We integrate press-brake cells, and we need a vacuum suction cup gripper that feeds steel sheet to the brake. The robot picks blanks from an oily-edged stack, where the top two often stick together. The gripper has to tilt the sheet to peel it off, level it for the press, then follow the flange as it bends.

We build about 30 a year in our own workshop, from catalogue goods where we can. Customers' fitters look after them with hand tools. Blanks are dry on the face, gripped near their centreline, and often punched, so one cup may land on a hole. If the stop button is pressed or the air fails, the sheet must stay held and the tilt must stay where it is.

The robot has an ISO 9409-1-100-6-M8 flange, filtered air at 6 bar, and a 12-pin female M12 connector with 24 V DC, six outputs, three digital inputs and one analogue input.

| Need | Target or limit |
|---|---|
| Payload | 5 kg, blanks up to 700 mm square |
| Narrowest strip | 70 mm wide, 300 mm long |
| Robot acceleration | 6 m/s², dry sheet held with a factor of 2 or more at full tilt |
| Tilt | 0 to 45°, stopping anywhere; full tilt within 0.5 s |
| Level adjustment | at least 2° each way |
| Resistance while following a bend | 10 N m at most |
| Outer cup centres, set by hand | 200 to 260 mm apart |
| Sideways knock on the gripper's outer end | 250 N |
| Robot flange to sheet | 420 mm at most |
| Mass without sheet | 10 kg at most |
| Electrical power | 8 W at most |
| Exchange on the robot | 10 minutes |
| Parts cost | €3,000 at most |

## Design

**What the sheet asks of the cups**

I start with the grip. Lifting 5 kg at 6 m/s² pulls with 5 × (9.8 + 6) = 79 N. At 45° that splits into 56 N off the cups and 56 N along them. With a friction coefficient of 0.5, the suction must supply 56 + 56/0.5 = 168 N.

A 70 mm strip has room for only one row of useful cups, so two rows are out. Four flat 63 mm cups in line fit on it. Counting 58 mm of each lip as sealed, at 0.7 bar of vacuum each holds 2,642 mm² × 0.07 = 185 N, or 740 N together. That is a factor of 4.4. Four 40 mm cups, sealed over 36 mm, would give 285 N and only 1.7.

For punched blanks I use two vacuum circuits, each with its own ejector: one has the outer two cups, the other the inner two. A hole under one cup then costs half the grip, not all of it, and either pair still holds 370 N, evenly shared, a factor of 2.2. Two 55 mm cups, sealed over 50 mm, would hold 275 N and give only 1.6. With an outer and an inner cup on each circuit, the one nearer the middle would bear 74 % of the load, and its factor would be 1.5. The ejectors have non-return valves and normally open vacuum valves, so a stop signal leaves the vacuum on.

**Tilting without a motor**

The hinge belongs close to the cups, because its height above the sheet is the load's lever. I put it 95 mm above the lips. At full tilt the sheet's centre is 78 mm to the side, so it needs 79 N × 0.078 = 6.2 N m. The bar and cups bring this to about 7 N m.

A servo gearmotor on the hinge could do that, but it needs a brake for power loss and torque control to follow a bend. It would also take a large share of €3,000. An air cylinder does all three jobs with valves, so the cost aim settles it.

The cylinder stands upright between two side plates and pulls on a lever of 32.5 mm. A 25 mm stroke turns the bar 46.1°, and 45.6° with the level trim fully out, where a lever of 33 mm would stop at 44.9°. With a 40 mm bore and 16 mm rod it pulls 1,056 mm² × 0.6 = 633 N. Allowing 70 % of that, so that pressure remains for acceleration, 443 N × 26 mm gives 12 N m at the end, where the lever arm is shortest. A 32 mm bore of the same pattern, which also has a 16 mm rod, would give 6.7 N m there, just short of the load.

A double 3/2 valve feeds the cylinder through two pilot-operated checks. With both coils off, air is shut in on both sides and the bar stops where it is. With both on, both chambers see the supply and the bar floats. The rod's 201 mm² then leaves 121 N, or 4 N m at the hinge, and seal friction adds roughly 2.5. Shut-in air pushing with 754 N on the full piston raises the rod side to 754/1,056 = 0.71 MPa even without a load. The checks and cylinder tubes are therefore bought for 10 bar.

At 100 mm/s the bar turns at about 3.3 rad/s as it enters the last 7 mm. A 700 mm square blank has 0.25 kg m² about the hinge with the bar, so it brings ½ × 0.25 × 3.3² = 1.4 J. I choose air cushions rated at 1.5 J. That leaves under a tenth in hand, so the speed must be measured as the flow valves are set, and throttled if it passes 100 mm/s.

**Frame and linkage**

A knock of 250 N at the bar's end, 157 mm out, twists the frame with 39 N m. A single arm would take this through one short bearing. Two plates 71 mm apart between centres turn it into a pair of forces, and the worse plate gets 39.3/0.071 + 125, about 680 N. Each is 15 mm aluminium, 64 mm wide. At the top, 160 mm above the hinge, the stress through the screw holes is about 13 MPa. Below, the plates taper to a 17.5 mm radius round the hinge. The bar's top is 20 mm from that axis, so 2.5 mm stays free as it tilts.

Both pivots use hardened 10 mm pins in pressed bronze bushes, with acetal washers at the sides. The rod pin is 8 mm, because its centre is only 8 mm from the clevis face. A 10 mm pin would leave 3 mm there, most of it taken by the countersunk lock screw. Both clevis lugs are one piece, reamed in line.

The rod end's M8 shank screws in and out of the piston rod by 1.4 mm each way, which trims the level by 2.5°.

The bar is 20 × 40 mm slotted profile, sawn to 314 mm. A milled bar would need its slots cut; stock profile brings them and saves money. Four aluminium blocks carry the cups. Each runs on two tongues and clamps with two M5 screws into long slot nuts. The outer cups go from 189 to 291 mm apart. Below the 208 mm as set, the inner ones move in too: left in place, their lips would touch the outer ones at 200 mm, where even spacing keeps 3.7 mm between them.

**Staying on the wrist**

For a quick exchange I split the product. A housing with the electrical sockets stays on the robot, and the gripper below comes off with six M10 screws from underneath, four plugs and the air supply tube. One M10 sits above the tube connectors on a side plate, so their screw comes out first. Two dowels of different diameters locate it one way round. The housing is a ring with a hood, open below so that a straight driver reaches the flange screws. Height adds up as 100 for the housing, 20 for the adapter plate, 160 to the hinge and 95 to the lips: 375 mm.

The 288 × 180 mm adapter plate carries the side plates below. On its wings sit the ejectors on one side and the tilt valve on the other, which keeps valves and cylinder close together.

**Making thirty a year**

At this volume a die or casting pattern wouldn't pay, so frame pieces, blocks and bases are milled from 6061 plate and anodised. Both side plates are one part number. Where two dowels locate a frame joint, one has a round hole and the other a slot, so the spacing needs no tight tolerance. Pins, flanged bushes and thrust washers are turned; the pins are then hardened and ground. The rod end is milled and turned in C45. Cups, cylinder, valves, ejectors, sensor and fittings are bought.

**Tubes, assembly and service**

Two 4 mm air tubes arch over the plate to the cylinder. Two 6 mm vacuum mains loop round it to Y connectors on a side plate, and four branches drop behind the bar with slack for the tilt. Device leads plug into M8 sockets outside the housing cover, with a small distribution board behind.

The housing is built on the bench and bolted to the robot. The gripper is assembled aside: side plates and valve bases on the adapter plate, then the cylinder on its upper pin, then the bar with its clevis and blocks, then the cups. It is tested before it goes up. The two pivot pins are greased yearly. Cups unscrew at their G1/8 nipples.

**Check against the brief**

- Payload and grip: met by calculation, factor 4.4 at full tilt on dry sheet with all four cups sealed, and 370/168 = 2.2 with one circuit lost to a hole. The cups leave only 3.5 mm on each side of them on a 70 mm strip. A sheet lying 4 mm off centre takes the inner pair, 74 mm apart, back to 2.0 at the worse cup, and one lying further off takes it below. The inner cups must then be set wider apart or the sheet picked closer to centre, and a pull test with one circuit off must confirm the grip.
- Strip size: met in length, as the cups span 271 mm as set, with 4 mm between neighbours; whether their lips, which spread under vacuum, stay on a 70 mm strip as the robot picks it is to be tested.
- Peeling off a stuck second sheet: not shown. My sums are for one sheet; the pull of the oily edges has to be measured on a real stack.
- Tilt: met, 46.1° at the nominal setting and 45.6° with the level trim fully out. Stopping partway is to be tested.
- Tilt time: to be tested. The stroke takes 0.25 s before allowing for the cushion.
- Level trim: met, 2.5° each way.
- Following a bend: about 7 N m expected, to be tested.
- Cup spacing: met, 189 to 291 mm.
- Knock: side plates met at about 13 MPa, against a yield strength of about 240 MPa; the complete linkage is to be tested.
- Flange to sheet: met, 375 mm.
- Mass: 8 kg budgeted, but my piece-by-piece estimate is nearer 9; to be weighed.
- Power: met. Six coils at 42 mA and three sensors at 20 mA take 0.31 A; with a little for the board I allow 0.33 A, or 7.9 W.
- Holding through a stop or air failure: to be tested, since it depends on leakage; for the tilt, the give of the shut-in air is open too.
- Robot interface: met. The hood has the ISO 9409-1-100-6-M8 pattern, and six outputs, four inputs and two supply pins fill the 12-pin connector.
- Exchange time: to be tested.
- Parts cost: not costed, so the parts list must be priced against €3,000 before release; the air cylinder and the stock profile serve it.

Some weak spots remain. One row of cups resists tipping only over its own width. Braking a 700 mm blank tips it with about 5 N m, against roughly 20 that the cups bear, so blanks must be gripped near the centreline. Oily sheet held on edge is limited to about 2.3 kg, taking friction of 0.1 and a factor of 2. Shut-in air is also a spring, so a held bar gives when pushed. Midway it has about 0.7 × 2,313/12.5 = 130 N/mm, so the 121 N left after floating can shift the rod 0.9 mm and the bar 1.7°, less what friction holds. The buyer must say how much give is allowed; if none, the cylinder needs a rod lock. Finally, the cylinder is a 40 mm stroke tube with a longer piston that leaves 25 mm, which the supplier must confirm.

design.py (build123d, millimetres) builds the pieces and their assembly, and ends with product, the parts list, where each made piece names the folder of its shop programs. Its other words: bodies: what moves as one, the first standing still; joins: how the copies of a body hold; joints: a tree, each at 0 in the pose drawn; stops: copies that meet at the end of a range; loops: pins that close a linkage; cables: drawn only; order: each copy with the way it comes from, and how far; show: about six seconds of the product at work; stands: false if it is held, hung or bolted down; mounted: what a wall, door or bench holds; hosted: borne by the machine named in part_of; part_of: the larger machine; in_place: wound, tied or threaded where it sits; carries: the load of its use; yearly: how many are made in a year; spec: the ratings, loads, sizes and flows of such a product; drives: what moves each axis; tools: tool points with their payload. Part 1 of 3:

FILE: design.py
"""Four-cup vacuum gripper with a tilting bar, for feeding sheet to a press brake.

The bar lies along y and the cup lips at z = 0. The cylinder is fully out: pulling in, it swings the cups toward -x.
"""
import math

from build123d import *


# ---------------------------------------------------------------- shop standards
LEAD_IN = 0.5                                   # chamfer of bores and outer edges
THREAD_LEAD = 0.3                               # chamfer of tapped mouths
EDGE_BREAK = 0.3                                # chamfer of counterbores, clearance holes and openings
PIN_PLAY = 0.04                                 # off the pins, in H7 bores
BUSH_PRESS, BUSH_CLOSE = 0.045, 0.03            # a bush's bore closes by this much as it is pressed into aluminium
STEEL_SEAT_CLOSE = 0.04                         # and by this much in steel
G18, G18_PITCH, G18_CORE = 9.728, 0.907, 8.8    # ISO 228 G1/8
PITCH = {3: 0.5, 4: 0.7, 5: 0.8, 8: 1.25, 10: 1.5, G18: G18_PITCH}
CORE = {3: 2.5, 4: 3.3, 5: 4.2, 8: 6.8, 10: 8.5, G18: G18_CORE}
CLEAR = {3: 3.4, 4: 4.5, 5: 5.5, 8: 9, 10: 11, 16: 16.5}
HEAD_BORE = {5: 9.5, 8: 15, 10: 18}
CAP_HEAD = {3: (5.5, 2.5), 4: (7, 3), 5: (8.5, 4), 8: (13, 6), 10: (16, 8)}     # ISO 4762: head, key
M4_COUNTERSINK, BUTTON_BORE = 8.96, 10          # for the heads of ISO 10642 M4 and ISO 7380 M5
DOWEL_D, DOWEL_L, DOWEL_HOLE = 6, 16, 9
DOWEL_PRESS = 0.02                              # undersize reamer where a dowel stays
DOWEL_SLOT_W, DOWEL_SLOT_L = DOWEL_D + 0.04, 8  # the second dowel of a pair stands in a slot that points at the first
VACUUM_TUBE, AIR_TUBE, SUPPLY_TUBE = 6, 4, 8
BAR_PRESSURE, VACUUM = 6, 0.7                   # bar over and under the room's air

# ---------------------------------------------------------------- cups, bought with ring, fitting and filter
CUP_D, CUP_H, CUP_LIP = 63, 13, 0.8
CUP_SHOULDER_D, CUP_SHOULDER_Z = 35, 6
CUP_NECK_D, CUP_BORE, CUP_MOUTH = 24, 12, 1
CUP_ROOF_D, CUP_ROOF_Z = 28, 4.5
CLEATS, CLEAT_W, CLEAT_Z, CLEAT_R = 10, 3, 1.5, (8.5, 21)
RING_D, RING_H, RING_GRIP = 28, 4, 0.4
FITTING_D, FITTING_AF, FITTING_H, FITTING_FLANGE, FITTING_BEVEL = 27, 24, 12, 3, 1.5
SPIGOT_D, SPIGOT_L, BEAD_D, BEAD_L = 13, 4.5, 15.5, 4       # with the ring, squeezes the neck 12 %
BEAD_LEAD, BEAD_SLOPE = 3.7, 25                 # a new cup goes on by hand
FITTING_THREAD, FITTING_BORE = 7.5, 5
FILTER_D, FILTER_T, FILTER_PRESS = 9, 1, 0.06
NIPPLE_AF, NIPPLE_HEX, NIPPLE_THREAD, SEAL_T = 13, 6, 7.5, 1.5

# ---------------------------------------------------------------- bar and blocks
BAR_W, BAR_H, BAR_L, BAR_R, END_CAP_T = 40, 20, 314, 1.5, 2     # 20 x 40 profile, slot 5
SLOT_X, SLOT_W, SLOT_LIP, SLOT_DEPTH = 10, 5.3, 1.8, 6.3
SLOT_INNER_W, SLOT_SIDE, BAR_WEB, BAR_CORE, BAR_FILLET = 11.6, 3.1, 1.6, 4.2, 0.4
SLOT_NUT_L, SLOT_NUT_NECK, SLOT_NUT_H = 11.5, 0.5, 4
LONG_NUT_L, LONG_NUT_PITCH = 35, 25             # over most of a block, so that a loose one slides and does not cock
BLOCK_L, BLOCK_H, BLOCK_GAP, PAIR_GAP = 43, 21, 13, 42
CUP_OFFSET = 5.5                                # from the block's middle, away from its neighbour
BLOCK_SCREW_Y, BLOCK_SEAT = 14.5, 6.5           # both screws at the end toward its neighbour
TONGUE_W, TONGUE_H, TONGUE_L, TONGUE_GAP = 5, 1.1, 26, 5.5  # gap: from the screw
PORT_Z, PORT_THREAD, AIRWAY_D = 12, 7.5, 5
SWIVEL_D, SWIVEL_STEM_D, SWIVEL_REACH, SWIVEL_DROOP = 11, 7, 19, 35     # turns the third block's tube to the back

# ---------------------------------------------------------------- tilt linkage
LUG_X, LUG_T, LUG_H, LUG_GAP = (-26, 28), 16, 27, 18
HINGE_X, HINGE_RISE, ROD_PIN_X, ROD_PIN_RISE = 14.5, 20, -18, 17     # rise: above the bar
PIVOT_D, PIVOT_HEAD_D, PIVOT_HEAD_H, PIVOT_L, ROD_PIN_D = 10, 14, 4, 90, 8
CLIP_GROOVE_D, CLIP_T, END_FLOAT = 8, 1, 0.2    # DIN 6799
RELIEF_R, RELIEF_DEPTH = 1, 0.2                 # grinding relief under the pin's head
CLEVIS_FLOOR, FLOOR_X, FRONT_SEAT = 6.5, -14, 2.5           # the floor joins the two lugs behind the rod end
RECESS_W, RECESS_R, REAR_SCREW_Y = 30, 8.5, 8.5             # room for the rear screws' heads
KEY_W, KEY_L, KEY_Y = TONGUE_W, 10, 18                      # two keys in the bar's rear slot
BAR_DOWEL_D, BAR_DOWEL_L, BAR_DOWEL_HOLE = 4, 10, 4.2       # centres the clevis on the bar
BUSH_D, BUSH_L, BUSH_FLANGE_D, BUSH_FLANGE_T, THRUST_T = 12, 14, 18, 1, 1.8
SIDE_W, SIDE_T, SIDE_GAP, SIDE_KNEE, PIVOT_DROP, HINGE_DROP = 64, 15, 56, 121, 13, 160
SIDE_SCREW_X, SIDE_DOWEL_X, SIDE_THREAD = 22, 11, 17
Y_SCREW_X, Y_SCREW_DROP = 25, 98
EYE_R, EYE_T, EYE_NECK, EYE_BORE = 9, 17, 14, 10
SHANK_L, SHANK_RELIEF_D, SHANK_RELIEF_L, NUT_H = 18, 6.2, 2.5, 4    # turning the rod on the shank sets the bar level, 2.5 degrees each way
PIN_SLOT, PIN_HARD_L = 1.5, 22                  # the rod pin's driver slot, and its hardened middle
TRUNNION_TOP, TRUNNION_FOOT, TRUNNION_R, TRUNNION_THREAD, SET_SCREW_SINK = 8, 13, 4, 11, 12

# ---------------------------------------------------------------- cylinder; z from its rear face
# Size 40 of the CQ2 / RQ compact pattern, with air cushions. It is ordered in the tube of the 40 stroke, with a longer piston that leaves 25.
BORE, STROKE, ROD_D = 40, 25, 16                # the stroke, and with it the tilt
BARREL_W, BARREL_L, BARREL_R, BOLT_PITCH, BOLT_SINK = 52, 84, 6, 40, 7
ROD_OUT, ROD_FLATS, ROD_THREAD, ROD_THREAD_L = 7, 14, 8, 13     # out of the barrel when pulled in; female M8
RIB_W, RIB_H, PORTS = 16, 5, (8, 73)
GROOVE_Y, GROOVE_D, GROOVE_SINK, SENSOR_L = 8, 4.2, 2.6, 41
REAR_WALL, PISTON_L, COLLAR_D, COLLAR_L = 14, 22, 41, 19.5
CUSHION_L, REAR_CUSHION_D, FRONT_CUSHION_D, CUSHION_PLAY, CUSHION_LAND = 7, 12, 20, 0.1, 2
NEEDLES, NEEDLE_D, NEEDLE_L = (24, 57), 5, 7
FLOW_TURNS, FLOW_BODY_Z, FLOW_REACH = (42, 32), 12, 21

# ---------------------------------------------------------------- adapter plate and wrist housing
PLATE_L, PLATE_W, PLATE_T, PLATE_CORNER = 288, 180, 20, 14
BOLT_CIRCLE, PLATE_SEAT, PLATE_DOWEL_D, DRAIN_X, DRAIN_D = 136, 10.5, 10, -33, 6
WING_X, WING_BORE, WING_SEAT = 131, 20, 13
WING_DOWEL_Y, SIDE_SEAT = 24, 9
HOUSING_W, HOUSING_H, HOUSING_R, HOOD_W, HOOD_H = 156, 36, 3, 150, 64
HOUSING_WALL, HOOD_WALL, HOOD_TOP, ROOM_CORNER, ROOM_R, BOSS_R = 10, 5, 10, 108, 9, 10
HOUSING_THREAD, PLATE_DOWEL_HOLE, HOOD_SCREW, HOOD_SEAT = 18, 12, 64, 9
HOOD_DOWELS = [(69, 51), (-51, -69)]            # the hood goes on one way round only
WINDOW_L, WINDOW_H, WINDOW_R, WINDOW_Z, WINDOW_DEPTH = 88, 40, 6, 27, 13        # in the hood's far wall
COVER_L, COVER_H, COVER_T, COVER_PLAY, COVER_THREAD = 108, 52, 3, 0.2, 8.5
COVER_SCREW_X, COVER_SCREW_Y = 49, 20
FLANGE_CIRCLE, FLANGE_SPIGOT_D, FLANGE_SPIGOT_H, FLANGE_DOWEL_D = 100, 62.96, 5, 8  # ISO 9409-1-100-6-M8

# ---------------------------------------------------------------- valve, ejectors and board
VALVE_BASE_X, VALVE_BASE_Y, VALVE_BASE_H, VALVE_FOOT_X, VALVE_FOOT_H = (-139, -101), (-20, 40), 18, -123, 13
VALVE_AT, VALVE_W, VALVE_L, VALVE_H, VALVE_PILOT_L = (-112, 10), 15, 46, 24, 34
CHECK_H, VALVE_OUTLET_H = 15, 5
VALVE_PORT_PITCH, VALVE_OUTLET_Y, VALVE_SCREWS = 9, 6, [(4, -18), (-4, 18)]
VALVE_GALLERY_Z, GALLERY_D, SMALL_THREAD, M3_THREAD = 7, 3, 5.5, 8
EJECTOR_BASE_X, EJECTOR_BASE_L, EJECTOR_BASE_H = (99, 141), 70, 22
EJECTOR_X, EJECTOR_W, EJECTOR_H, EJECTOR_AXIS_Z = (109, 129), 18, 28, 12
EJECTOR_FEED_Y, EJECTOR_SCREW_Y, MAIN_GALLERY_D, CROSS_GALLERY_D = -18, 31, 6, 4.2
O_RING_SEAT_D, O_RING_SEAT_H = 7.2, 1.15
BOARD_L, BOARD_W, BOARD_T, BOARD_R, SPACER_H = 84, 36, 1.6, 3, 8
BOARD_HOLES = [(x, y) for x in (-38, 38) for y in (-14, 14)]
SOCKET_X, SOCKET_Y, SOCKET_THREAD_L, PANEL_NUT_H, SOCKET_POCKET = 24, 9.5, 9, 3, 2
PANEL = {8: (10, 0.75, 13, 13), 12: (16, 1.5, 20, 19)}      # IEC 61076-2 M8 and M12: fixing thread, its pitch, flange, nut across flats
SOCKETS = {"Robot": (12, 12, 0, 0), "Valve": (8, 3, -SOCKET_X, -SOCKET_Y), "Sensor": (8, 4, -SOCKET_X, SOCKET_Y),
           "Ejector 1": (8, 5, SOCKET_X, SOCKET_Y), "Ejector 2": (8, 5, SOCKET_X, -SOCKET_Y)}       # size, pins, x, y
PLUG_THREAD_L, PLUG_D, PLUG_Z, PLUG_REACH = 5, 10, 14, 22
Y_T, Y_PITCH, Y_INLET, Y_OUTLET, COLLAR_T = 13, 14, 23, 14, 3       # Y connector, from its screw hole
PUSH_IN_L = 14

# ---------------------------------------------------------------- places that follow from the sizes
FITTING_TOP = CUP_H + FITTING_H
BLOCK_Z = FITTING_TOP + NIPPLE_HEX + 2 * SEAL_T
BAR_Z = BLOCK_Z + BLOCK_H
BAR_TOP = BAR_Z + BAR_H
HINGE_Z = BAR_TOP + HINGE_RISE
ROD_PIN_Z = BAR_TOP + ROD_PIN_RISE
PLATE_Z = HINGE_Z + HINGE_DROP
PLATE_TOP = PLATE_Z + PLATE_T
PIVOT_Z = PLATE_Z - PIVOT_DROP
HOOD_Z = PLATE_TOP + HOUSING_H
SIDE_Y = (SIDE_GAP + SIDE_T) / 2
SIDE_OUT = SIDE_GAP / 2 + SIDE_T
SIDE_TIP_R = SIDE_W / 2 - HINGE_X
LUG_Y = (LUG_GAP + LUG_T) / 2
LUG_OUT = LUG_GAP / 2 + LUG_T
HINGE_LOCK_Y = (RECESS_W / 2 + LUG_OUT) / 2
CLIP_GROOVE = 2 * SIDE_OUT + 2 * END_FLOAT      # from under the pin's head
INNER_Y = (PAIR_GAP + BLOCK_L) / 2
OUTER_Y = INNER_Y + BLOCK_L + BLOCK_GAP
BLOCK_Y = [-OUTER_Y, -INNER_Y, INNER_Y, OUTER_Y]
CUP_Y = [y + way * CUP_OFFSET for y, way in zip(BLOCK_Y, (-1, 1, -1, 1))]
LEVER = math.hypot(HINGE_X - ROD_PIN_X, HINGE_RISE - ROD_PIN_RISE)
PIN_TO_PIN = math.hypot(ROD_PIN_X, PIVOT_Z - ROD_PIN_Z)
LEAN = math.degrees(math.atan2(-ROD_PIN_X, PIVOT_Z - ROD_PIN_Z))
PISTON_TOP = REAR_WALL + STROKE
COLLAR_TOP = PISTON_TOP + PISTON_L
MAIN_GALLERY_X = sum(EJECTOR_X) / 2


def on_circle(diameter, first, count=6):
    turns = [math.radians(first + k * 360 / count) for k in range(count)]
    return [(diameter / 2 * math.cos(a), diameter / 2 * math.sin(a)) for a in turns]


def corners(x, y):
    return [(-x, -y), (x, -y), (x, y), (-x, y)]


def corner_angle(a, b, opposite):
    """The angle between sides a and b of a triangle."""
    return math.degrees(math.acos((a * a + b * b - opposite * opposite) / (2 * a * b)))


SPAN = math.hypot(HINGE_X, PIVOT_Z - HINGE_Z)
TILT = corner_angle(SPAN, LEVER, PIN_TO_PIN) - corner_angle(SPAN, LEVER, PIN_TO_PIN - STROKE)       # 46 degrees
SWAY = corner_angle(SPAN, PIN_TO_PIN, LEVER) - corner_angle(SPAN, PIN_TO_PIN - STROKE, LEVER)
OUTSWING = math.degrees(math.asin(LEVER / SPAN)) - corner_angle(SPAN, PIN_TO_PIN, LEVER)
PLATE_BOLTS = on_circle(BOLT_CIRCLE, 30)
PLATE_DOWEL, CLOCKING_DOWEL = (-BOLT_CIRCLE / 2, 0), (BOLT_CIRCLE / 2, 0)      # of two sizes: the gripper goes on one way round only
FLANGE_BOLTS = on_circle(FLANGE_CIRCLE, 30)
FLANGE_DOWEL = (FLANGE_CIRCLE / 2, 0)
WING_SCREWS = [(-WING_X, 0), (WING_X, 0)]
WING_DOWELS = [(-WING_X, WING_DOWEL_Y), (WING_X, WING_DOWEL_Y)]
SIDE_SCREWS = corners(SIDE_SCREW_X, SIDE_Y)
SIDE_DOWELS = corners(SIDE_DOWEL_X, SIDE_Y)
SIDE_HOLES = [(x, y) for x, y in SIDE_DOWELS if x > 0]      # both side plates are located at the hinge's end, so that their bushes are in line
SIDE_SLOTS = [((-x, y), (x, y)) for x, y in SIDE_HOLES]     # a slot's middle, and the hole that it points at
CLOCKING_SLOT, HOOD_SLOT = (CLOCKING_DOWEL, PLATE_DOWEL), (HOOD_DOWELS[1], HOOD_DOWELS[0])
HOOD_SCREWS = corners(HOOD_SCREW, HOOD_SCREW)
COVER_SCREWS = corners(COVER_SCREW_X, COVER_SCREW_Y)
COVER_FIXINGS = [(x, HOOD_W / 2, WINDOW_Z + y) for x, y in COVER_SCREWS]
FRONT_SCREWS = [(-SLOT_X, way * LUG_Y) for way in (-1, 1)]
REAR_SCREWS = [(SLOT_X, way * REAR_SCREW_Y) for way in (-1, 1)]
CLEVIS_KEYS = [(SLOT_X, way * KEY_Y) for way in (-1, 1)]
CYLINDER_BOLTS = corners(BOLT_PITCH / 2, BOLT_PITCH / 2)
VALVE_PORTS = [(VALVE_AT[0], VALVE_AT[1] + k * VALVE_PORT_PITCH) for k in (-1, 0, 1)]
VALVE_FIXINGS = [(VALVE_AT[0] + x, VALVE_AT[1] + y) for x, y in VALVE_SCREWS]
EJECTOR_FEEDS = [(x, EJECTOR_FEED_Y) for x in EJECTOR_X]
EJECTOR_FIXINGS = [(x, y) for x in EJECTOR_X for y in (-EJECTOR_SCREW_Y, EJECTOR_SCREW_Y)]

UP, DOWN, LEFT, RIGHT, NEAR, FAR = (0, 0, 1), (0, 0, -1), (-1, 0, 0), (1, 0, 0), (0, -1, 0), (0, 1, 0)
ON_BASE = (Align.CENTER, Align.CENTER, Align.MIN)
UNDER_TOP = (Align.CENTER, Align.CENTER, Align.MAX)


# ---------------------------------------------------------------- features
def facing(point, way):
    """A place at point whose z looks along way."""
    return Plane(point, x_dir=FAR if way[0] else RIGHT, z_dir=way).location


def level(points, z, way=UP):
    return [facing((x, y, z), way) for x, y in points]


def core_depth(d, depth):
    return depth + 2 * PITCH[d]


def pilot(d):
    """The drill before a reamer."""
    return round(d - 0.2, 1)


def tapped(places, d, depth):
    """Chamfered tapped holes, with the core drilled two pitches further."""
    with Locations(*places):
        CounterSinkHole(d / 2, d / 2 + THREAD_LEAD, depth, 90)
        Hole(CORE[d] / 2, core_depth(d, depth))


def reamed(places, d, depth, under=0):
    """Chamfered H7 bores; a blind one is drilled further by under."""
    with Locations(*places):
        CounterSinkHole(d / 2, d / 2 + LEAD_IN, depth, 90)
        if under:
            Hole(pilot(d) / 2, depth + under)


def dowel_slots(slots, z, way):
    """Each clocks the piece about the round hole that it points at, and takes up the scatter of their distance."""
    for middle, hole in slots:
        with BuildSketch(Plane((*middle, z), x_dir=Vector(hole) - Vector(middle), z_dir=way)) as slot:
            SlotOverall(DOWEL_SLOT_L, DOWEL_SLOT_W)
        extrude(slot.sketch, -DOWEL_HOLE, mode=Mode.SUBTRACT)
        chamfer(edges(Select.LAST).filter_by_position(Axis.Z, z - 0.01, z + 0.01), LEAD_IN)


def drilled(places, d, depth):
    with Locations(*places):
        Hole(d / 2, depth)


def counterbored(places, d, seat, depth, bore=None):
    with Locations(*places):
        CounterBoreHole(CLEAR[d] / 2, (bore or HEAD_BORE[d]) / 2, seat, depth)


def break_rims(part, axis=Axis.Z):
    """Chamfers the outlines of the first and the last face along axis."""
    faces = part.faces().filter_by(axis).sort_by(axis)
    chamfer(faces[0].outer_wire().edges() + faces[-1].outer_wire().edges(), LEAD_IN)


def break_mouths(part, *axes):
    """Chamfers the holes and openings in the first and the last face along each axis."""
    rows = [part.faces().filter_by(axis).sort_by(axis) for axis in axes]
    chamfer([edge for row in rows for face in (row[0], row[-1]) for wire in face.inner_wires() for edge in wire.edges()], EDGE_BREAK)


def half_section(*points):
    """A closed (radius, z) outline, to be revolved about z."""
    with BuildSketch(Plane.XZ) as section:
        with BuildLine():
            Polyline(*points, close=True)
        make_face()
    return section.sketch


def hexagon(across_flats, z=0):
    with BuildSketch(Plane.XY.offset(z)) as sketch:
        RegularPolygon(across_flats / 2, 6, major_radius=False)
    return sketch.sketch


def sleeve(outer, inner, z0, z1):
    with BuildPart() as ring:
        revolve(half_section((inner / 2, z0), (outer / 2, z0), (outer / 2, z1), (inner / 2, z1)), Axis.Z)
    return ring.part


# ---------------------------------------------------------------- made pieces: frame
def make_adapter_plate():
    with BuildPart() as plate:
        with BuildSketch() as outline:
            Rectangle(PLATE_L, PLATE_W)
            chamfer(outline.vertices(), PLATE_CORNER)
        extrude(amount=PLATE_T)
        break_rims(plate)
        counterbored(level(PLATE_BOLTS, 0, DOWN), 10, PLATE_SEAT, PLATE_T)
        counterbored(level(WING_SCREWS, 0, DOWN), 10, WING_SEAT, PLATE_T, WING_BORE)
        drilled(level([(DRAIN_X, 0)], 0, DOWN), DRAIN_D, PLATE_T)
        counterbored(level(SIDE_SCREWS, PLATE_T), 8, SIDE_SEAT, PLATE_T)
        break_mouths(plate, Axis.Z)
        reamed(level([PLATE_DOWEL], PLATE_T) + level([PLATE_DOWEL], 0, DOWN), PLATE_DOWEL_D, PLATE_T)
        # second dowel of the housing, and dowels of the side plates and the two bases
        dowel_slots([CLOCKING_SLOT], PLATE_T, UP)
        reamed(level(SIDE_HOLES, 0, DOWN), DOWEL_D, DOWEL_HOLE, 1)
        dowel_slots(SIDE_SLOTS, 0, DOWN)
        reamed(level(WING_DOWELS, PLATE_T), DOWEL_D, DOWEL_HOLE, 1)
    return plate.part


def make_side_plate():
    """Origin in the middle of the top edge. The taper gives the bar room to tilt."""
    with BuildPart() as side:
        with BuildSketch(Plane.XZ):
            with BuildLine():
                top = Polyline((SIDE_W / 2, -HINGE_DROP), (SIDE_W / 2, 0), (-SIDE_W / 2, 0), (-SIDE_W / 2, -SIDE_KNEE))
                run, fall = HINGE_X + SIDE_W / 2, HINGE_DROP - SIDE_KNEE
                taper = math.atan2(run, fall) - math.asin(SIDE_TIP_R / math.hypot(run, fall))
                slope = Line(top @ 1, (HINGE_X - SIDE_TIP_R * math.cos(taper), -HINGE_DROP - SIDE_TIP_R * math.sin(taper)))
                TangentArc(slope @ 1, top @ 0, tangent=slope % 1)
            make_face()
        extrude(amount=SIDE_T / 2, both=True)
        break_rims(side, Axis.Y)
        for way in (NEAR, FAR):
            seats = [(0, -PIVOT_DROP), (HINGE_X, -HINGE_DROP)]
            reamed([facing((x, way[1] * SIDE_T / 2, z), way) for x, z in seats], BUSH_D, SIDE_T)
        tapped([facing((Y_SCREW_X, -SIDE_T / 2, -Y_SCREW_DROP), NEAR)], 3, SIDE_T)
        tapped(level([(-SIDE_SCREW_X, 0), (SIDE_SCREW_X, 0)], 0), 8, SIDE_THREAD)
        reamed(level([(-SIDE_DOWEL_X, 0), (SIDE_DOWEL_X, 0)], 0), DOWEL_D - DOWEL_PRESS, DOWEL_L / 2, 1)
    return side.part


def room_outline(width, bosses=()):
    """The inside of the housing: solid corners for the hood screws, and a boss round each plate screw."""
    with BuildSketch() as room:
        Rectangle(width, width)
        chamfer(room.vertices(), width - ROOM_CORNER)
        if bosses:
            with Locations(*bosses):
                Circle(BOSS_R, mode=Mode.SUBTRACT)
            offset(amount=-ROOM_R)
            offset(amount=ROOM_R)
        else:
            fillet(room.vertices(), ROOM_R)
    return room.sketch


def make_housing():
    with BuildPart() as housing:
        with BuildSketch():
            RectangleRounded(HOUSING_W, HOUSING_W, HOUSING_R)
        extrude(amount=HOUSING_H)
        break_rims(housing)
        # open right through, so that a straight driver reaches the flange screws from below
        extrude(room_outline(HOUSING_W - 2 * HOUSING_WALL, [*PLATE_BOLTS, PLATE_DOWEL, CLOCKING_DOWEL]), HOUSING_H, dir=UP, mode=Mode.SUBTRACT)
        tapped(level(PLATE_BOLTS, 0, DOWN), 10, HOUSING_THREAD)
        reamed(level([PLATE_DOWEL], 0, DOWN), PLATE_DOWEL_D - DOWEL_PRESS, PLATE_DOWEL_HOLE, 1)
        reamed(level([CLOCKING_DOWEL], 0, DOWN), DOWEL_D - DOWEL_PRESS, DOWEL_L / 2, 1)
        tapped(level(HOOD_SCREWS, HOUSING_H), 8, SIDE_THREAD)
        reamed(level(HOOD_DOWELS, HOUSING_H), DOWEL_D - DOWEL_PRESS, DOWEL_L / 2, 1)
    return housing.part


def make_hood():
    with BuildPart() as hood:
        with BuildSketch():
            RectangleRounded(HOOD_W, HOOD_W, HOUSING_R)
        extrude(amount=HOOD_H)
        break_rims(hood)
        # room, window, fixings, and the robot side to ISO 9409-1-100-6-M8, screwed on from inside
        extrude(room_outline(HOOD_W - 2 * HOOD_WALL), HOOD_H - HOOD_TOP, dir=UP, mode=Mode.SUBTRACT)
        drilled(level(FLANGE_BOLTS, HOOD_H), CLEAR[8], HOOD_TOP)
        counterbored(level(HOOD_SCREWS, HOOD_H), 8, HOOD_SEAT, HOOD_H)
        with BuildSketch(Plane(facing((0, HOOD_W / 2, WINDOW_Z), FAR))):
            RectangleRounded(WINDOW_L, WINDOW_H, WINDOW_R)
        extrude(amount=-WINDOW_DEPTH, mode=Mode.SUBTRACT)
        break_mouths(hood, Axis.Z, Axis.Y)
        with Locations((0, 0, HOOD_H)):
            Cylinder(FLANGE_SPIGOT_D / 2, FLANGE_SPIGOT_H, align=ON_BASE)
        chamfer(hood.edges().sort_by(Axis.Z)[-1], LEAD_IN)
        reamed(level([FLANGE_DOWEL], HOOD_H), FLANGE_DOWEL_D - DOWEL_PRESS, HOOD_TOP)
        reamed(level(HOOD_DOWELS[:1], 0, DOWN), DOWEL_D, DOWEL_HOLE, 1)
        dowel_slots([HOOD_SLOT], 0, DOWN)
        tapped([facing(p, FAR) for p in COVER_FIXINGS], 4, COVER_THREAD)
    return hood.part


def socket_places(size):
    return [(x, y) for kind, _, x, y in SOCKETS.values() if kind == size]


def make_cover():
    """Carries the board with its five sockets; origin on its seat"""
    with BuildPart() as cover:
        with BuildSketch():
            RectangleRounded(COVER_L, COVER_H, HOUSING_R)
        extrude(amount=COVER_T)
        with BuildSketch():
            RectangleRounded(WINDOW_L - 2 * COVER_PLAY, WINDOW_H - 2 * COVER_PLAY, WINDOW_R - COVER_PLAY)
        extrude(amount=-HOOD_WALL)
        break_rims(cover)
        drilled(level(COVER_SCREWS, COVER_T), CLEAR[4], COVER_T)
        tapped(level(BOARD_HOLES, -HOOD_WALL, DOWN), 3, COVER_T + HOOD_WALL)
        for size, (fixing, _, flange, _) in PANEL.items():
            counterbored(level(socket_places(size), -HOOD_WALL, DOWN), fixing, HOOD_WALL, HOOD_WALL + COVER_T, flange + SOCKET_POCKET)
    return cover.part


def base_block(x, y, height):
    with BuildPart() as block:
        with BuildSketch():
            with Locations((sum(x) / 2, sum(y) / 2)):
                RectangleRounded(x[1] - x[0], y[1] - y[0], 1)
        extrude(amount=height)
    return block.part


def make_valve_base():
    """Sub-base of the tilt valve: supply from the side, an exhaust to each end"""
    with BuildPart() as base:
        add(base_block(VALVE_BASE_X, VALVE_BASE_Y, VALVE_BASE_H))
        with Locations((VALVE_FOOT_X, 0, VALVE_FOOT_H)):
            Box(WING_X, PLATE_W, VALVE_BASE_H, align=(Align.MAX, Align.CENTER, Align.MIN), mode=Mode.SUBTRACT)
        tapped(level(WING_SCREWS[:1], 0, DOWN), 10, VALVE_FOOT_H)
        reamed(level(WING_DOWELS[:1], 0, DOWN), DOWEL_D - DOWEL_PRESS, DOWEL_L / 2, 1)
        tapped(level(VALVE_FIXINGS, VALVE_BASE_H), 3, M3_THREAD)
        drilled(level(VALVE_PORTS, VALVE_BASE_H), GALLERY_D, VALVE_BASE_H - VALVE_GALLERY_Z + GALLERY_D / 2)
        for mouth, way, length in valve_galleries():
            tapped([facing(mouth, way)], 5, SMALL_THREAD)
            drilled([facing(mouth, way)], GALLERY_D, length)
    return base.part


def valve_galleries():
    """Mouth, the way it looks and length of the two exhausts and the supply."""
    (x, y), (y0, y1), side = VALVE_AT, VALVE_BASE_Y, VALVE_BASE_X[1]
    return [((x, y0, VALVE_GALLERY_Z), NEAR, y - VALVE_PORT_PITCH - y0 + 2),
            ((x, y1, VALVE_GALLERY_Z), FAR, y1 - y - VALVE_PORT_PITCH + 2),
            ((side, y, VALVE_GALLERY_Z), RIGHT, side - x + 2)]


CROSS_GALLERY_L = EJECTOR_BASE_X[1] - EJECTOR_X[0] + 2


def make_ejector_base():
    """Takes the air supply, feeds both ejectors and passes it on to the tilt valve"""
    half, axis_z = EJECTOR_BASE_L / 2, EJECTOR_BASE_H / 2
    with BuildPart() as base:
        add(base_block(EJECTOR_BASE_X, (-half, half), EJECTOR_BASE_H))
        tapped(level(WING_SCREWS[1:], 0, DOWN), 10, EJECTOR_BASE_H)
        reamed(level(WING_DOWELS[1:], 0, DOWN), DOWEL_D - DOWEL_PRESS, DOWEL_L / 2, 1)
        tapped(level(EJECTOR_FIXINGS, EJECTOR_BASE_H), 3, M3_THREAD)
        drilled(level(EJECTOR_FEEDS, EJECTOR_BASE_H), GALLERY_D, axis_z)
        ends = [facing((MAIN_GALLERY_X, way[1] * half, axis_z), way) for way in (NEAR, FAR)]
        tapped(ends, G18, PORT_THREAD)
        drilled(ends[:1], MAIN_GALLERY_D, EJECTOR_BASE_L)
        cross = [facing((EJECTOR_BASE_X[1], EJECTOR_FEED_Y, axis_z), RIGHT)]
        tapped(cross, 5, SMALL_THREAD)
        drilled(cross, CROSS_GALLERY_D, CROSS_GALLERY_L)
    return base.part


def make_board():
    """Spreads the robot's connector over the sockets of the valve, the position sensor and the ejectors"""
    with BuildPart() as board:
        with BuildSketch():
            RectangleRounded(BOARD_L, BOARD_W, BOARD_R)
            with Locations(*BOARD_HOLES):
                Circle(1.6, mode=Mode.SUBTRACT)
        extrude(amount=BOARD_T)
    return board.part


# ---------------------------------------------------------------- made pieces: linkage
def make_trunnion():
    """Rear eye of the cylinder; origin on the upper pivot."""
    with BuildPart() as trunnion:
        with BuildSketch(Plane.XY.offset(-TRUNNION_FOOT)):
            RectangleRounded(BARREL_W, 2 * LUG_OUT, TRUNNION_R)
        extrude(amount=TRUNNION_FOOT + TRUNNION_TOP)
        break_rims(trunnion)
        reamed([facing((0, way[1] * LUG_OUT, 0), way) for way in (NEAR, FAR)], PIVOT_D, 2 * LUG_OUT)
        tapped(level(CYLINDER_BOLTS, -TRUNNION_FOOT, DOWN), 5, TRUNNION_THREAD)
        back = [facing((BARREL_W / 2, 0, 0), RIGHT)]                                        # set screw
        drilled(back, CLEAR[4], SET_SCREW_SINK)
        drilled(back, 4, BARREL_W / 2)
    return trunnion.part


def make_rod_end():
    """Origin on the rod pin; its M8 shank screws into the piston rod."""
    r, relief, tip = ROD_THREAD / 2, SHANK_RELIEF_D / 2, EYE_NECK + SHANK_L
    with BuildPart() as eye:
        with BuildSketch(Plane.XZ):
            Circle(EYE_R)
            Rectangle(2 * EYE_R, EYE_NECK, align=(Align.CENTER, Align.MIN))
        extrude(amount=EYE_T / 2, both=True)
        reamed([facing((0, way[1] * EYE_T / 2, 0), way) for way in (NEAR, FAR)], EYE_BORE, EYE_T)
        revolve(half_section((0, EYE_NECK), (relief, EYE_NECK), (relief, EYE_NECK + SHANK_RELIEF_L), (r, EYE_NECK + SHANK_RELIEF_L),
                             (r, tip - r + relief), (relief, tip), (0, tip)), Axis.Z)
    return eye.part


CLEVIS_BORES = [(HINGE_X, HINGE_RISE, PIVOT_D), (ROD_PIN_X, ROD_PIN_RISE, ROD_PIN_D)]


def clevis_recess():
    """Open to the back."""
    with BuildSketch() as recess:
        RectangleRounded(LUG_X[1] + 2 * RECESS_R + 2, RECESS_W, RECESS_R, align=(Align.MIN, Align.CENTER))
    return recess.sketch


def make_clevis():
    """Both lugs in one piece, so that each pin bore is reamed through both in one pass. Origin on the bar's top, above its middle line."""
    front, back = LUG_X
    with BuildPart() as clevis:
        with Locations((front, 0, 0)):
            Box(back - front, 2 * LUG_OUT, LUG_H, align=(Align.MIN, Align.CENTER, Align.MIN))
        break_rims(clevis)
        with Locations((front, 0, CLEVIS_FLOOR)):
            Box(back - front, LUG_GAP, LUG_H, align=(Align.MIN, Align.CENTER, Align.MIN), mode=Mode.SUBTRACT)
        with Locations((front, 0, 0)):
            Box(FLOOR_X - front, LUG_GAP, LUG_H, align=(Align.MIN, Align.CENTER, Align.MIN), mode=Mode.SUBTRACT)
        for x, z, d in CLEVIS_BORES:
            reamed([facing((x, way[1] * LUG_OUT, z), way) for way in (NEAR, FAR)], d, LUG_OUT)
        with Locations(facing((front, LUG_Y, ROD_PIN_RISE), LEFT)):
            CounterSinkHole(CLEAR[4] / 2, M4_COUNTERSINK / 2, ROD_PIN_X - front, 90)
        # the hinge pin's set screw, and keys, dowel and four screws to the bar's top slots
        with Locations(facing((back, HINGE_LOCK_Y, HINGE_RISE), RIGHT)):
            CounterSinkHole(2, 2 + THREAD_LEAD, back - HINGE_X, 90)
        extrude(Pos(Z=CLEVIS_FLOOR) * clevis_recess(), LUG_H, mode=Mode.SUBTRACT)
        with Locations(*CLEVIS_KEYS):
            Box(KEY_W, KEY_L, TONGUE_H, align=UNDER_TOP)
        reamed(level([(0, 0)], 0, DOWN), BAR_DOWEL_D - DOWEL_PRESS, CLEVIS_FLOOR)
        counterbored(level(FRONT_SCREWS, LUG_H), 5, FRONT_SEAT, LUG_H, BUTTON_BORE)
        drilled(level(REAR_SCREWS, CLEVIS_FLOOR), CLEAR[5], CLEVIS_FLOOR)
    return clevis.part


def make_pivot_pin():
    """Origin under the head."""
    r, head, groove = (PIVOT_D - PIN_PLAY) / 2, PIVOT_HEAD_D / 2, CLIP_GROOVE + CLIP_T + 0.05
    neck = r - RELIEF_DEPTH + RELIEF_R
    with BuildPart() as pin:
        revolve(half_section((0, PIVOT_HEAD_H), (head - LEAD_IN, PIVOT_HEAD_H), (head, PIVOT_HEAD_H - LEAD_IN), (head, 0),
                             (neck, 0), (neck, -RELIEF_R), (r, -RELIEF_R), (r, -CLIP_GROOVE),
                             (CLIP_GROOVE_D / 2, -CLIP_GROOVE), (CLIP_GROOVE_D / 2, -groove), (r, -groove),
                             (r, LEAD_IN - PIVOT_L), (r - LEAD_IN, -PIVOT_L), (0, -PIVOT_L)), Axis.Z)
        with Locations((0, 0, -RELIEF_R)):
            Torus(neck, RELIEF_R, mode=Mode.SUBTRACT)
    return pin.part


def make_rod_pin():
    """The lock screw goes into its tapped cross hole; the slot turns that hole to the screw."""
    with BuildPart() as pin:
        Cylinder((ROD_PIN_D - PIN_PLAY) / 2, 2 * LUG_OUT)
        chamfer(pin.edges().filter_by(GeomType.CIRCLE), LEAD_IN)
        drilled([facing((-ROD_PIN_D / 2, 0, LUG_Y), LEFT)], 4, ROD_PIN_D)
        with Locations((0, 0, LUG_OUT)):
            Box(ROD_PIN_D, PIN_SLOT, PIN_SLOT, align=UNDER_TOP, mode=Mode.SUBTRACT)
    return pin.part


def make_flanged_bush():
    """Origin under the flange"""
    bore, seat, flange = (PIVOT_D + BUSH_CLOSE) / 2, (BUSH_D + BUSH_PRESS) / 2, BUSH_FLANGE_D / 2
    with BuildPart() as bush:
        revolve(half_section((bore + THREAD_LEAD, BUSH_FLANGE_T), (flange, BUSH_FLANGE_T), (flange, 0), (seat, 0), (seat, 1 - BUSH_L),
                             (seat - THREAD_LEAD, -BUSH_L), (bore + THREAD_LEAD, -BUSH_L), (bore, THREAD_LEAD - BUSH_L),
                             (bore, BUSH_FLANGE_T - THREAD_LEAD)), Axis.Z)
    return bush.part


THRUST_BORE = PIVOT_D + 0.2


def make_thrust_washer():
    """Takes up the room between a bush flange and the lug or trunnion"""
    return sleeve(BUSH_FLANGE_D, THRUST_BORE, 0, THRUST_T)


# ---------------------------------------------------------------- made pieces: bar and blocks
def bar_section():
    rib = SLOT_X - BAR_WEB * math.sqrt(0.5)         # the diagonal ribs run from each core to the corners of its cell
    slot = [(SLOT_W / 2, -1), (SLOT_W / 2, SLOT_LIP), (SLOT_INNER_W / 2, SLOT_LIP), (SLOT_INNER_W / 2, SLOT_SIDE), (rib - SLOT_DEPTH, SLOT_DEPTH)]
    spine = SLOT_X - SLOT_INNER_W / 2 - BAR_WEB
    void = [(spine, SLOT_LIP - BAR_H / 2), (spine, spine - rib), (SLOT_DEPTH, SLOT_DEPTH - rib)]
    void += [(x, -z) for x, z in void[::-1]]
    with BuildSketch() as section:
        Rectangle(BAR_W, BAR_H)
        with Locations(*[Pos(x, -way * BAR_H / 2) * Rot(Z=90 - way * 90) for x in (-SLOT_X, SLOT_X) for way in (1, -1)],
                       *[Pos(way * BAR_W / 2, 0) * Rot(Z=way * 90) for way in (1, -1)]):
            Polygon(*slot, *[(-u, d) for u, d in slot[::-1]], align=None, mode=Mode.SUBTRACT)
        Polygon(*void, *[(-x, z) for x, z in void[::-1]], align=None, mode=Mode.SUBTRACT)
        is_corner = lambda v: abs(v.X) > BAR_W / 2 - 0.1 and abs(v.Y) > BAR_H / 2 - 0.1
        fillet([v for v in section.vertices() if not is_corner(v)], BAR_FILLET)
        fillet([v for v in section.vertices() if is_corner(v)], BAR_R)
        with Locations((-SLOT_X, 0), (SLOT_X, 0)):
            Circle(BAR_CORE / 2, mode=Mode.SUBTRACT)
    return section.sketch


def make_bar():
    with BuildPart() as bar:
        extrude(Plane.XZ * bar_section(), BAR_L / 2, both=True)
        drilled(level([(0, 0)], BAR_H / 2), BAR_DOWEL_HOLE, BAR_H / 2)
    return bar.part


def block_port(side_port):
    """Cup's y, the port's mouth, the way it looks and the airway's length."""
    if side_port:
        return CUP_OFFSET, (BAR_W / 2, CUP_OFFSET, PORT_Z), RIGHT, BAR_W / 2
    return -CUP_OFFSET, (0, -BLOCK_L / 2, PORT_Z), NEAR, BLOCK_L / 2 - CUP_OFFSET


def block_screws(side_port):
    return [(x, -BLOCK_SCREW_Y if side_port else BLOCK_SCREW_Y) for x in (-SLOT_X, SLOT_X)]


def block_tongues(side_port):
    """They run in the bar's slots and keep the block square."""
    return [(x, y - math.copysign(TONGUE_GAP + TONGUE_L / 2, y)) for x, y in block_screws(side_port)]


def block_nuts(side_port):
    """Each long nut reaches from its screw toward the block's other end."""
    return [Pos(x, y, BLOCK_H + SLOT_LIP) * Rot(Z=0 if side_port else 180) for x, y in block_screws(side_port)]


CUP_PORT_DEPTH = PORT_Z + AIRWAY_D / 2 + 1


def cup_block(side_port):
    cup_y, mouth, way, length = block_port(side_port)
    with BuildPart() as block:
        with BuildSketch() as outline:
            Rectangle(BAR_W, BLOCK_L)
            chamfer(outline.vertices(), LEAD_IN)
        extrude(amount=BLOCK_H)
        break_rims(block)
        with Locations(*level(block_tongues(side_port), BLOCK_H)):
            Box(TONGUE_W, TONGUE_L, TONGUE_H, align=ON_BASE)
        counterbored(level(block_screws(side_port), 0, DOWN), 5, BLOCK_SEAT, BLOCK_H)
        tapped(level([(0, cup_y)], 0, DOWN), G18, PORT_THREAD)
        drilled(level([(0, cup_y)], 0, DOWN), G18_CORE, CUP_PORT_DEPTH)
        tapped([facing(mouth, way)], G18, PORT_THREAD)
        drilled([facing(mouth, way)], AIRWAY_D, length)
    return block.part


def make_end_port_block():
    return cup_block(False)


def make_side_port_block():
    """Its tube enters from behind"""
    return cup_block(True)


# ---------------------------------------------------------------- bought: suction cup
def make_cup_fitting():
    """Origin on the face that rests on the cup's neck."""
    r, spigot, bead, tip = FITTING_D / 2, SPIGOT_D / 2, BEAD_D / 2, -SPIGOT_L - BEAD_L
    with BuildPart() as fitting:
        revolve(half_section((0, FITTING_H), (r - FITTING_BEVEL, FITTING_H), (r, FITTING_H - FITTING_BEVEL), (r, 0), (spigot, 0), (spigot, -SPIGOT_L),
                             (bead, -SPIGOT_L), (bead, tip + BEAD_LEAD), (bead - BEAD_LEAD * math.tan(math.radians(BEAD_SLOPE)), tip), (0, tip)), Axis.Z)
        with BuildSketch(Plane.XY.offset(FITTING_FLANGE)):
            Circle(FITTING_D)
            RegularPolygon(FITTING_AF / 2, 6, major_radius=False, mode=Mode.SUBTRACT)
        extrude(amount=FITTING_H, mode=Mode.SUBTRACT)
        tapped([Pos(Z=FITTING_H)], G18, FITTING_THREAD)
        drilled([Pos(Z=FITTING_H)], FITTING_BORE, FITTING_H - tip)
        drilled([facing((0, 0, tip), DOWN)], FILTER_D, FILTER_T)
    return fitting.part


def make_cup_ring():
    """Keeps the neck from spreading over the fitting's bead."""
    with BuildPart() as ring:
        add(sleeve(RING_D, CUP_NECK_D - RING_GRIP, 0, RING_H))
        chamfer(ring.edges().group_by(Axis.Z)[0], THREAD_LEAD)
    return ring.part


def make_cup():
    lip, neck, seat, pocket = CUP_D / 2, CUP_NECK_D / 2, CUP_H - RING_H, BEAD_D / 2 + 0.3
    with BuildPart() as cup:
        with BuildSketch(Plane.XZ):
            with BuildLine():
                skirt = SagittaArc((lip, CUP_LIP), (CUP_SHOULDER_D / 2, CUP_SHOULDER_Z), 0.3)
                shoulder = SagittaArc(skirt @ 1, (RING_D / 2, seat), -0.5)
                Polyline(shoulder @ 1, (neck, seat), (neck, CUP_H), (CUP_BORE / 2 + CUP_MOUTH, CUP_H), (CUP_BORE / 2, CUP_H - CUP_MOUTH),
                         (CUP_BORE / 2, CUP_H - SPIGOT_L), (pocket, CUP_H - SPIGOT_L), (pocket, CUP_ROOF_Z), (CUP_ROOF_D / 2, CUP_ROOF_Z), (lip - 1, 0), (lip, 0), skirt @ 0)
            make_face()
        revolve(axis=Axis.Z)
        # cleats carry the sheet once the lip has sealed; the air leaves between them
        with BuildSketch(Plane.XY.offset(CLEAT_Z)) as cleats:
            with PolarLocations(0, CLEATS):
                inner, outer = CLEAT_R
                Polygon((inner, -CLEAT_W / 2), (outer, -CLEAT_W), (outer, CLEAT_W), (inner, CLEAT_W / 2), align=None)
            fillet(cleats.vertices(), 1)
        blank = extrude(amount=CUP_ROOF_Z, mode=Mode.PRIVATE)
        hollow = revolve(half_section((0, 0), (lip - 0.6, 0), (CUP_ROOF_D / 2, CUP_ROOF_Z + 0.3), (0, CUP_ROOF_Z + 0.3)), Axis.Z, mode=Mode.PRIVATE)
        add(blank & hollow)
    return cup.part


# ---------------------------------------------------------------- bought: fasteners
def make_cap_screw(d, length):
    """ISO 4762."""
    head, key = CAP_HEAD[d]
    with BuildPart() as screw:
        revolve(half_section((0, d), (head / 2 - d / 10, d), (head / 2, 0.9 * d), (head / 2, 0), (d / 2, 0), (d / 2, 0.4 - length),
                             (d / 2 - 0.4, -length), (0, -length)), Axis.Z)
        extrude(hexagon(key, d), -0.55 * d, mode=Mode.SUBTRACT)
    return screw.part


def make_button_screw(length):
    """ISO 7380 M5"""
    with BuildPart() as screw:
        revolve(half_section((0, 2.75), (1.9, 2.75), (4.3, 1.1), (4.75, 0.4), (4.75, 0), (2.5, 0), (2.5, 0.6 - length), (1.9, -length), (0, -length)), Axis.Z)
        extrude(hexagon(3, 2.75), -1.6, mode=Mode.SUBTRACT)
    return screw.part


def make_countersunk_screw(length):
    """ISO 10642 M4; origin on top of its head."""
    head = M4_COUNTERSINK / 2
    with BuildPart() as screw:
        revolve(half_section((0, 0), (head, 0), (2, 2 - head), (2, 0.4 - length), (1.6, -length), (0, -length)), Axis.Z)
        extrude(hexagon(2.5), -1.5, mode=Mode.SUBTRACT)
    return screw.part


def make_set_screw(d, length):
    """ISO 4026."""
    with BuildPart() as screw:
        Cylinder(d / 2, length, align=UNDER_TOP)
        chamfer(screw.edges().sort_by(Axis.Z)[0], 0.45)
        extrude(hexagon(d / 2), -0.4 * length, mode=Mode.SUBTRACT)
    return screw.part


def make_dowel(d, length):
    """ISO 2338."""
    with BuildPart() as dowel:
        Cylinder(d / 2, length, align=ON_BASE)
        chamfer(dowel.edges().filter_by(GeomType.CIRCLE), d / 10)
    return dowel.part


def make_thin_nut(d, across_flats, height):
    flat, corner = across_flats / 2 - 0.1, across_flats / math.sqrt(3) + 0.1
    bevel = (corner - flat) * math.tan(math.radians(30))
    with BuildPart() as nut:
        extrude(hexagon(across_flats), height)
        revolve(half_section((d / 2, 0), (flat, 0), (corner, bevel), (corner, height - bevel), (flat, height), (d / 2, height)), Axis.Z, mode=Mode.INTERSECT)
    return nut.part


def make_e_clip():
    """DIN 6799, size 8"""
    with BuildPart() as clip:
        with BuildSketch():
            Circle(8)
            Circle(CLIP_GROOVE_D / 2, mode=Mode.SUBTRACT)
            Polygon((0, -3.3), (9, -3.3), (9, 3.3), (0, 3.3), align=None, mode=Mode.SUBTRACT)
        extrude(amount=CLIP_T)
    return clip.part


def make_slot_nut(length, pitch=0):
    """M5 nut for slot 5, with a second hole at pitch; origin in the first hole, on the faces that bear on the lips"""
    with BuildPart() as nut:
        with BuildSketch(Plane.XZ.offset(-pitch / 2)):
            half = [(2.55, -SLOT_NUT_NECK), (2.55, 0), (4.8, 0), (4.8, 1.4), (2.7, SLOT_NUT_H)]
            Polygon(*half, *[(-x, z) for x, z in half[::-1]], align=None)
        extrude(amount=length / 2, both=True)
        with Locations(*{(0, 0), (0, pitch)}):
            Hole(2.5)
    return nut.part


def make_end_cap():
    with BuildPart() as cap:
        with BuildSketch():
            RectangleRounded(BAR_W, BAR_H, BAR_R)
        extrude(amount=END_CAP_T)
        chamfer(cap.edges().group_by(Axis.Z)[-1], LEAD_IN)
        with Locations((-SLOT_X, 0), (SLOT_X, 0)):
            Cylinder((BAR_CORE + 0.08) / 2, 8, align=UNDER_TOP)
        chamfer(cap.edges().group_by(Axis.Z)[0], LEAD_IN)
    return cap.part


def make_spacer():
    with BuildPart() as spacer:
        extrude(hexagon(5.5), SPACER_H)
        Cylinder(1.5, 6, align=UNDER_TOP)
        drilled([Pos(Z=SPACER_H)], 3, 6)
    return spacer.part


def make_o_ring(bore, cord, z=0):
    with BuildPart() as ring:
        with Locations((0, 0, z)):
            Torus((bore + cord) / 2, cord / 2)
    return ring.part


# ---------------------------------------------------------------- bought: cylinder; origin in the middle of its rear face
GROOVES = [Rot(Z=turn) * Pos(BARREL_W / 2 - GROOVE_SINK, y) for turn in (-90, 0, 90) for y in (-GROOVE_Y, GROOVE_Y)]
CYLINDER_PORTS = [(-BARREL_W / 2 - RIB_H, 0, -z) for z in PORTS]
CUSHION_NEEDLES = [facing((-BARREL_W / 2 - RIB_H, 0, -z), LEFT) for z in NEEDLES]
COLLAR_END = COLLAR_TOP + COLLAR_L
GUIDE_TOP = COLLAR_TOP + CUSHION_L + 0.5
ROD_SHOULDER = BARREL_L + ROD_OUT + STROKE

def make_cylinder_barrel():
    land, pocket = (REAR_CUSHION_D + CUSHION_PLAY) / 2, REAR_CUSHION_D / 2 + 2
    with BuildPart() as barrel:
        with BuildSketch() as section:
            RectangleRounded(BARREL_W, BARREL_W, BARREL_R)
            with Locations((-BARREL_W / 2, 0)):
                Rectangle(4, BOLT_PITCH - 2 * BARREL_R, mode=Mode.SUBTRACT)
                RectangleRounded(2 * RIB_H, RIB_W, 1.5)
            with Locations(*GROOVES):
                Circle(GROOVE_D / 2, mode=Mode.SUBTRACT)
                Rectangle(GROOVE_D, 3.2, align=(Align.MIN, Align.CENTER), mode=Mode.SUBTRACT)
        extrude(amount=-BARREL_L)
        revolve(half_section((0, -REAR_WALL), (BORE / 2, -REAR_WALL), (BORE / 2, -COLLAR_TOP), (COLLAR_D / 2, -COLLAR_TOP), (COLLAR_D / 2, -COLLAR_END),
                             (COLLAR_D / 2 + 1, -COLLAR_END), (COLLAR_D / 2 + 1, -COLLAR_END - 1.75), (COLLAR_D / 2, -COLLAR_END - 1.75),
                             (COLLAR_D / 2, -BARREL_L), (0, -BARREL_L)), Axis.Z, mode=Mode.SUBTRACT)
        revolve(half_section((0, -REAR_WALL), (land, -REAR_WALL), (land, CUSHION_LAND - REAR_WALL), (pocket, CUSHION_LAND - REAR_WALL),
                             (pocket, CUSHION_L + 2 - REAR_WALL), (0, CUSHION_L + 2 - REAR_WALL)), Axis.Z, mode=Mode.SUBTRACT)
        counterbored(level(CYLINDER_BOLTS, -BARREL_L, DOWN), 5, BOLT_SINK, BARREL_L, 9)
        ports = [facing(p, LEFT) for p in CYLINDER_PORTS]
        drilled(ports, G18, 7)
        drilled(ports, GALLERY_D, BARREL_W / 2 + RIB_H - land)
        drilled(CUSHION_NEEDLES, NEEDLE_D, NEEDLE_L)
    return barrel.part


def make_cushion_needle():
    """Throttles the air that a cushion spigot shuts in; its bypass is not drawn"""
    with BuildPart() as needle:
        Cylinder(NEEDLE_D / 2, NEEDLE_L, align=UNDER_TOP)
        extrude(hexagon(2), -2, mode=Mode.SUBTRACT)
    return needle.part


def make_cylinder_collar():
    """Closes the bore and guides the rod; its groove leads the front port to the cushion's pocket, and on to the piston."""
    r, port, land = COLLAR_D / 2, -PORTS[1], (FRONT_CUSHION_D + CUSHION_PLAY) / 2
    with BuildPart() as collar:
        revolve(half_section((land, -COLLAR_TOP), (r, -COLLAR_TOP), (r, port + 1.5), (r - 5, port + 1.5), (r - 5, port - 1.5), (r, port - 1.5),
                             (r, 3 - COLLAR_END), (r - 1.2, 3 - COLLAR_END), (r - 1.2, 1 - COLLAR_END), (r, 1 - COLLAR_END), (r, -COLLAR_END),
                             (8.3, -COLLAR_END), (8.3, 1.2 - COLLAR_END), (11, 1.2 - COLLAR_END), (11, 5.8 - COLLAR_END), (9, 5.8 - COLLAR_END),
                             (9, -GUIDE_TOP), (19, -GUIDE_TOP), (19, -COLLAR_TOP - CUSHION_LAND), (land, -COLLAR_TOP - CUSHION_LAND)), Axis.Z)
        drilled([Pos(-17.2, 0, -GUIDE_TOP)], GALLERY_D, PORTS[1] - GUIDE_TOP)
    return collar.part


def make_cylinder_circlip():
    with BuildPart() as clip:
        with BuildSketch(Plane.XY.offset(-COLLAR_END)):
            Circle(COLLAR_D / 2 + 1)
            with Locations((0.8, 0)):
                Circle(COLLAR_D / 2 - 2.2, mode=Mode.SUBTRACT)
            with Locations((17.5, -5), (17.5, 5)):
                Circle(2.8)
                Circle(1.1, mode=Mode.SUBTRACT)
            Rectangle(COLLAR_D, 4, align=(Align.MIN, Align.CENTER), mode=Mode.SUBTRACT)
        extrude(amount=-1.75)
    return clip.part


PISTON_GROOVES = {"seal": (34, 3, 7.5), "magnet": (30, 9.5, 13.5), "wear ring": (37, 16, 20)}     # root, from and to below the piston's top


def piston_ring(name, outer):
    root, top, bottom = PISTON_GROOVES[name]
    return sleeve(outer, root, -PISTON_TOP - bottom, -PISTON_TOP - top)


def make_piston_rod():
    """A spigot on each face of the piston shuts the port for the last 7 mm: the air left behind is the cushion."""
    rear, front = REAR_CUSHION_D / 2, FRONT_CUSHION_D / 2
    with BuildPart() as rod:
        revolve(half_section((0, CUSHION_L - PISTON_TOP), (rear - LEAD_IN, CUSHION_L - PISTON_TOP), (rear, CUSHION_L - LEAD_IN - PISTON_TOP), (rear, -PISTON_TOP),
                             (14, -PISTON_TOP), (14, -PISTON_TOP - 1), (19.7, -PISTON_TOP - 1), (19.7, 1 - COLLAR_TOP), (14, 1 - COLLAR_TOP), (14, -COLLAR_TOP),
                             (front, -COLLAR_TOP), (front, LEAD_IN - COLLAR_TOP - CUSHION_L), (front - LEAD_IN, -COLLAR_TOP - CUSHION_L),
                             (ROD_D / 2, -COLLAR_TOP - CUSHION_L), (ROD_D / 2, LEAD_IN - ROD_SHOULDER), (ROD_D / 2 - LEAD_IN, -ROD_SHOULDER),
                             (0, -ROD_SHOULDER)), Axis.Z)
        for name in PISTON_GROOVES:
            add(piston_ring(name, BORE), mode=Mode.SUBTRACT)
        with Locations((-ROD_D / 2, 0, -ROD_SHOULDER), (ROD_D / 2, 0, -ROD_SHOULDER)):      # spanner flats
            Box(ROD_D - ROD_FLATS, ROD_D, 5, align=ON_BASE, mode=Mode.SUBTRACT)
        tapped(level([(0, 0)], -ROD_SHOULDER, DOWN), ROD_THREAD, ROD_THREAD_L)
    return rod.part


def knurl(diameter, flutes, z):
    with BuildSketch(Plane.XY.offset(z)) as sketch:
        Circle(diameter / 2)
        with PolarLocations(diameter / 2, flutes):
            Rectangle(0.7, 0.7, rotation=45, mode=Mode.SUBTRACT)
    return sketch.sketch


def make_flow_valve():
    """Hollow stem with its needle's knurled lock ring and knob."""
    with BuildPart() as valve:
        revolve(half_section((0, -6), (G18 / 2, -6), (G18 / 2, 0), (5, 0), (5, 19.5), (6, 19.5), (6, 21), (2, 21), (2, 25), (3.8, 25),
                             (3.8, 29.5), (3.3, 30), (0, 30)), Axis.Z)
        extrude(hexagon(13), 4.5)
        extrude(knurl(11.5, 18, 21), 2.5)
        extrude(knurl(9, 14, 25), 4.5)
        drilled([facing((0, 0, -6), DOWN)], GALLERY_D, FLOW_BODY_Z + 8)
        drilled([facing((5, 0, FLOW_BODY_Z), RIGHT)], 2.5, 5)
    return valve.part


def make_flow_valve_elbow():
    with BuildPart() as elbow:
        with Locations(facing((0, 0, FLOW_BODY_Z), RIGHT)):
            Cylinder(6.3, FLOW_REACH - 2.5, align=ON_BASE)
            Cylinder(3.5, FLOW_REACH, align=ON_BASE)
        with Locations(facing((FLOW_REACH, 0, FLOW_BODY_Z), RIGHT)):        # release ring
            Cylinder(5.5, 1.5, align=UNDER_TOP)
        with Locations((0, 0, FLOW_BODY_Z)):
            Cylinder(8, 15)
            Cylinder(5, 15, mode=Mode.SUBTRACT)
        mouth = [facing((FLOW_REACH, 0, FLOW_BODY_Z), RIGHT)]
        drilled(mouth, AIR_TUBE, 12)
        drilled(mouth, 2.5, FLOW_REACH)
    return elbow.part


def make_position_sensor():
    """Lies in a groove of the barrel and follows the piston's magnet over the whole stroke; its lead leaves through the groove's mouth"""
    with BuildPart() as sensor:
        Cylinder(GROOVE_D / 2, SENSOR_L)
        Box(GROOVE_SINK, 2.8, SENSOR_L, align=(Align.MIN, Align.CENTER, Align.CENTER))
    return sensor.part


# ---------------------------------------------------------------- bought: fittings
STUD_HEX = 8


def stud():
    """G1/8 thread and hexagon of a push-in fitting; origin on its sealing face."""
    with BuildPart() as body:
        extrude(hexagon(14), STUD_HEX)
        revolve(half_section((0, 0), (6.9, 0), (8.2, 0.7), (8.2, STUD_HEX - 0.7), (6.9, STUD_HEX), (0, STUD_HEX)), Axis.Z, mode=Mode.INTERSECT)
        revolve(half_section((0, -6), (G18 / 2 - 0.5, -6), (G18 / 2, -5.5), (G18 / 2, 0), (0, 0)), Axis.Z)
    return body.part


def make_push_in(tube):
    with BuildPart() as fitting:
        add(stud())
        revolve(half_section((0, STUD_HEX), (6.8, STUD_HEX), (6.8, 11.5), (4.8, 11.5), (4.8, 12.5), (6, 12.5), (6, PUSH_IN_L), (0, PUSH_IN_L)), Axis.Z)
        drilled([Pos(Z=PUSH_IN_L)], tube, 13)
        Hole(tube / 2 - 1)
    return fitting.part


SWIVEL_Z = STUD_HEX + SWIVEL_D / 2
SWIVEL_MOUTH = facing((SWIVEL_REACH, 0, SWIVEL_Z), RIGHT)
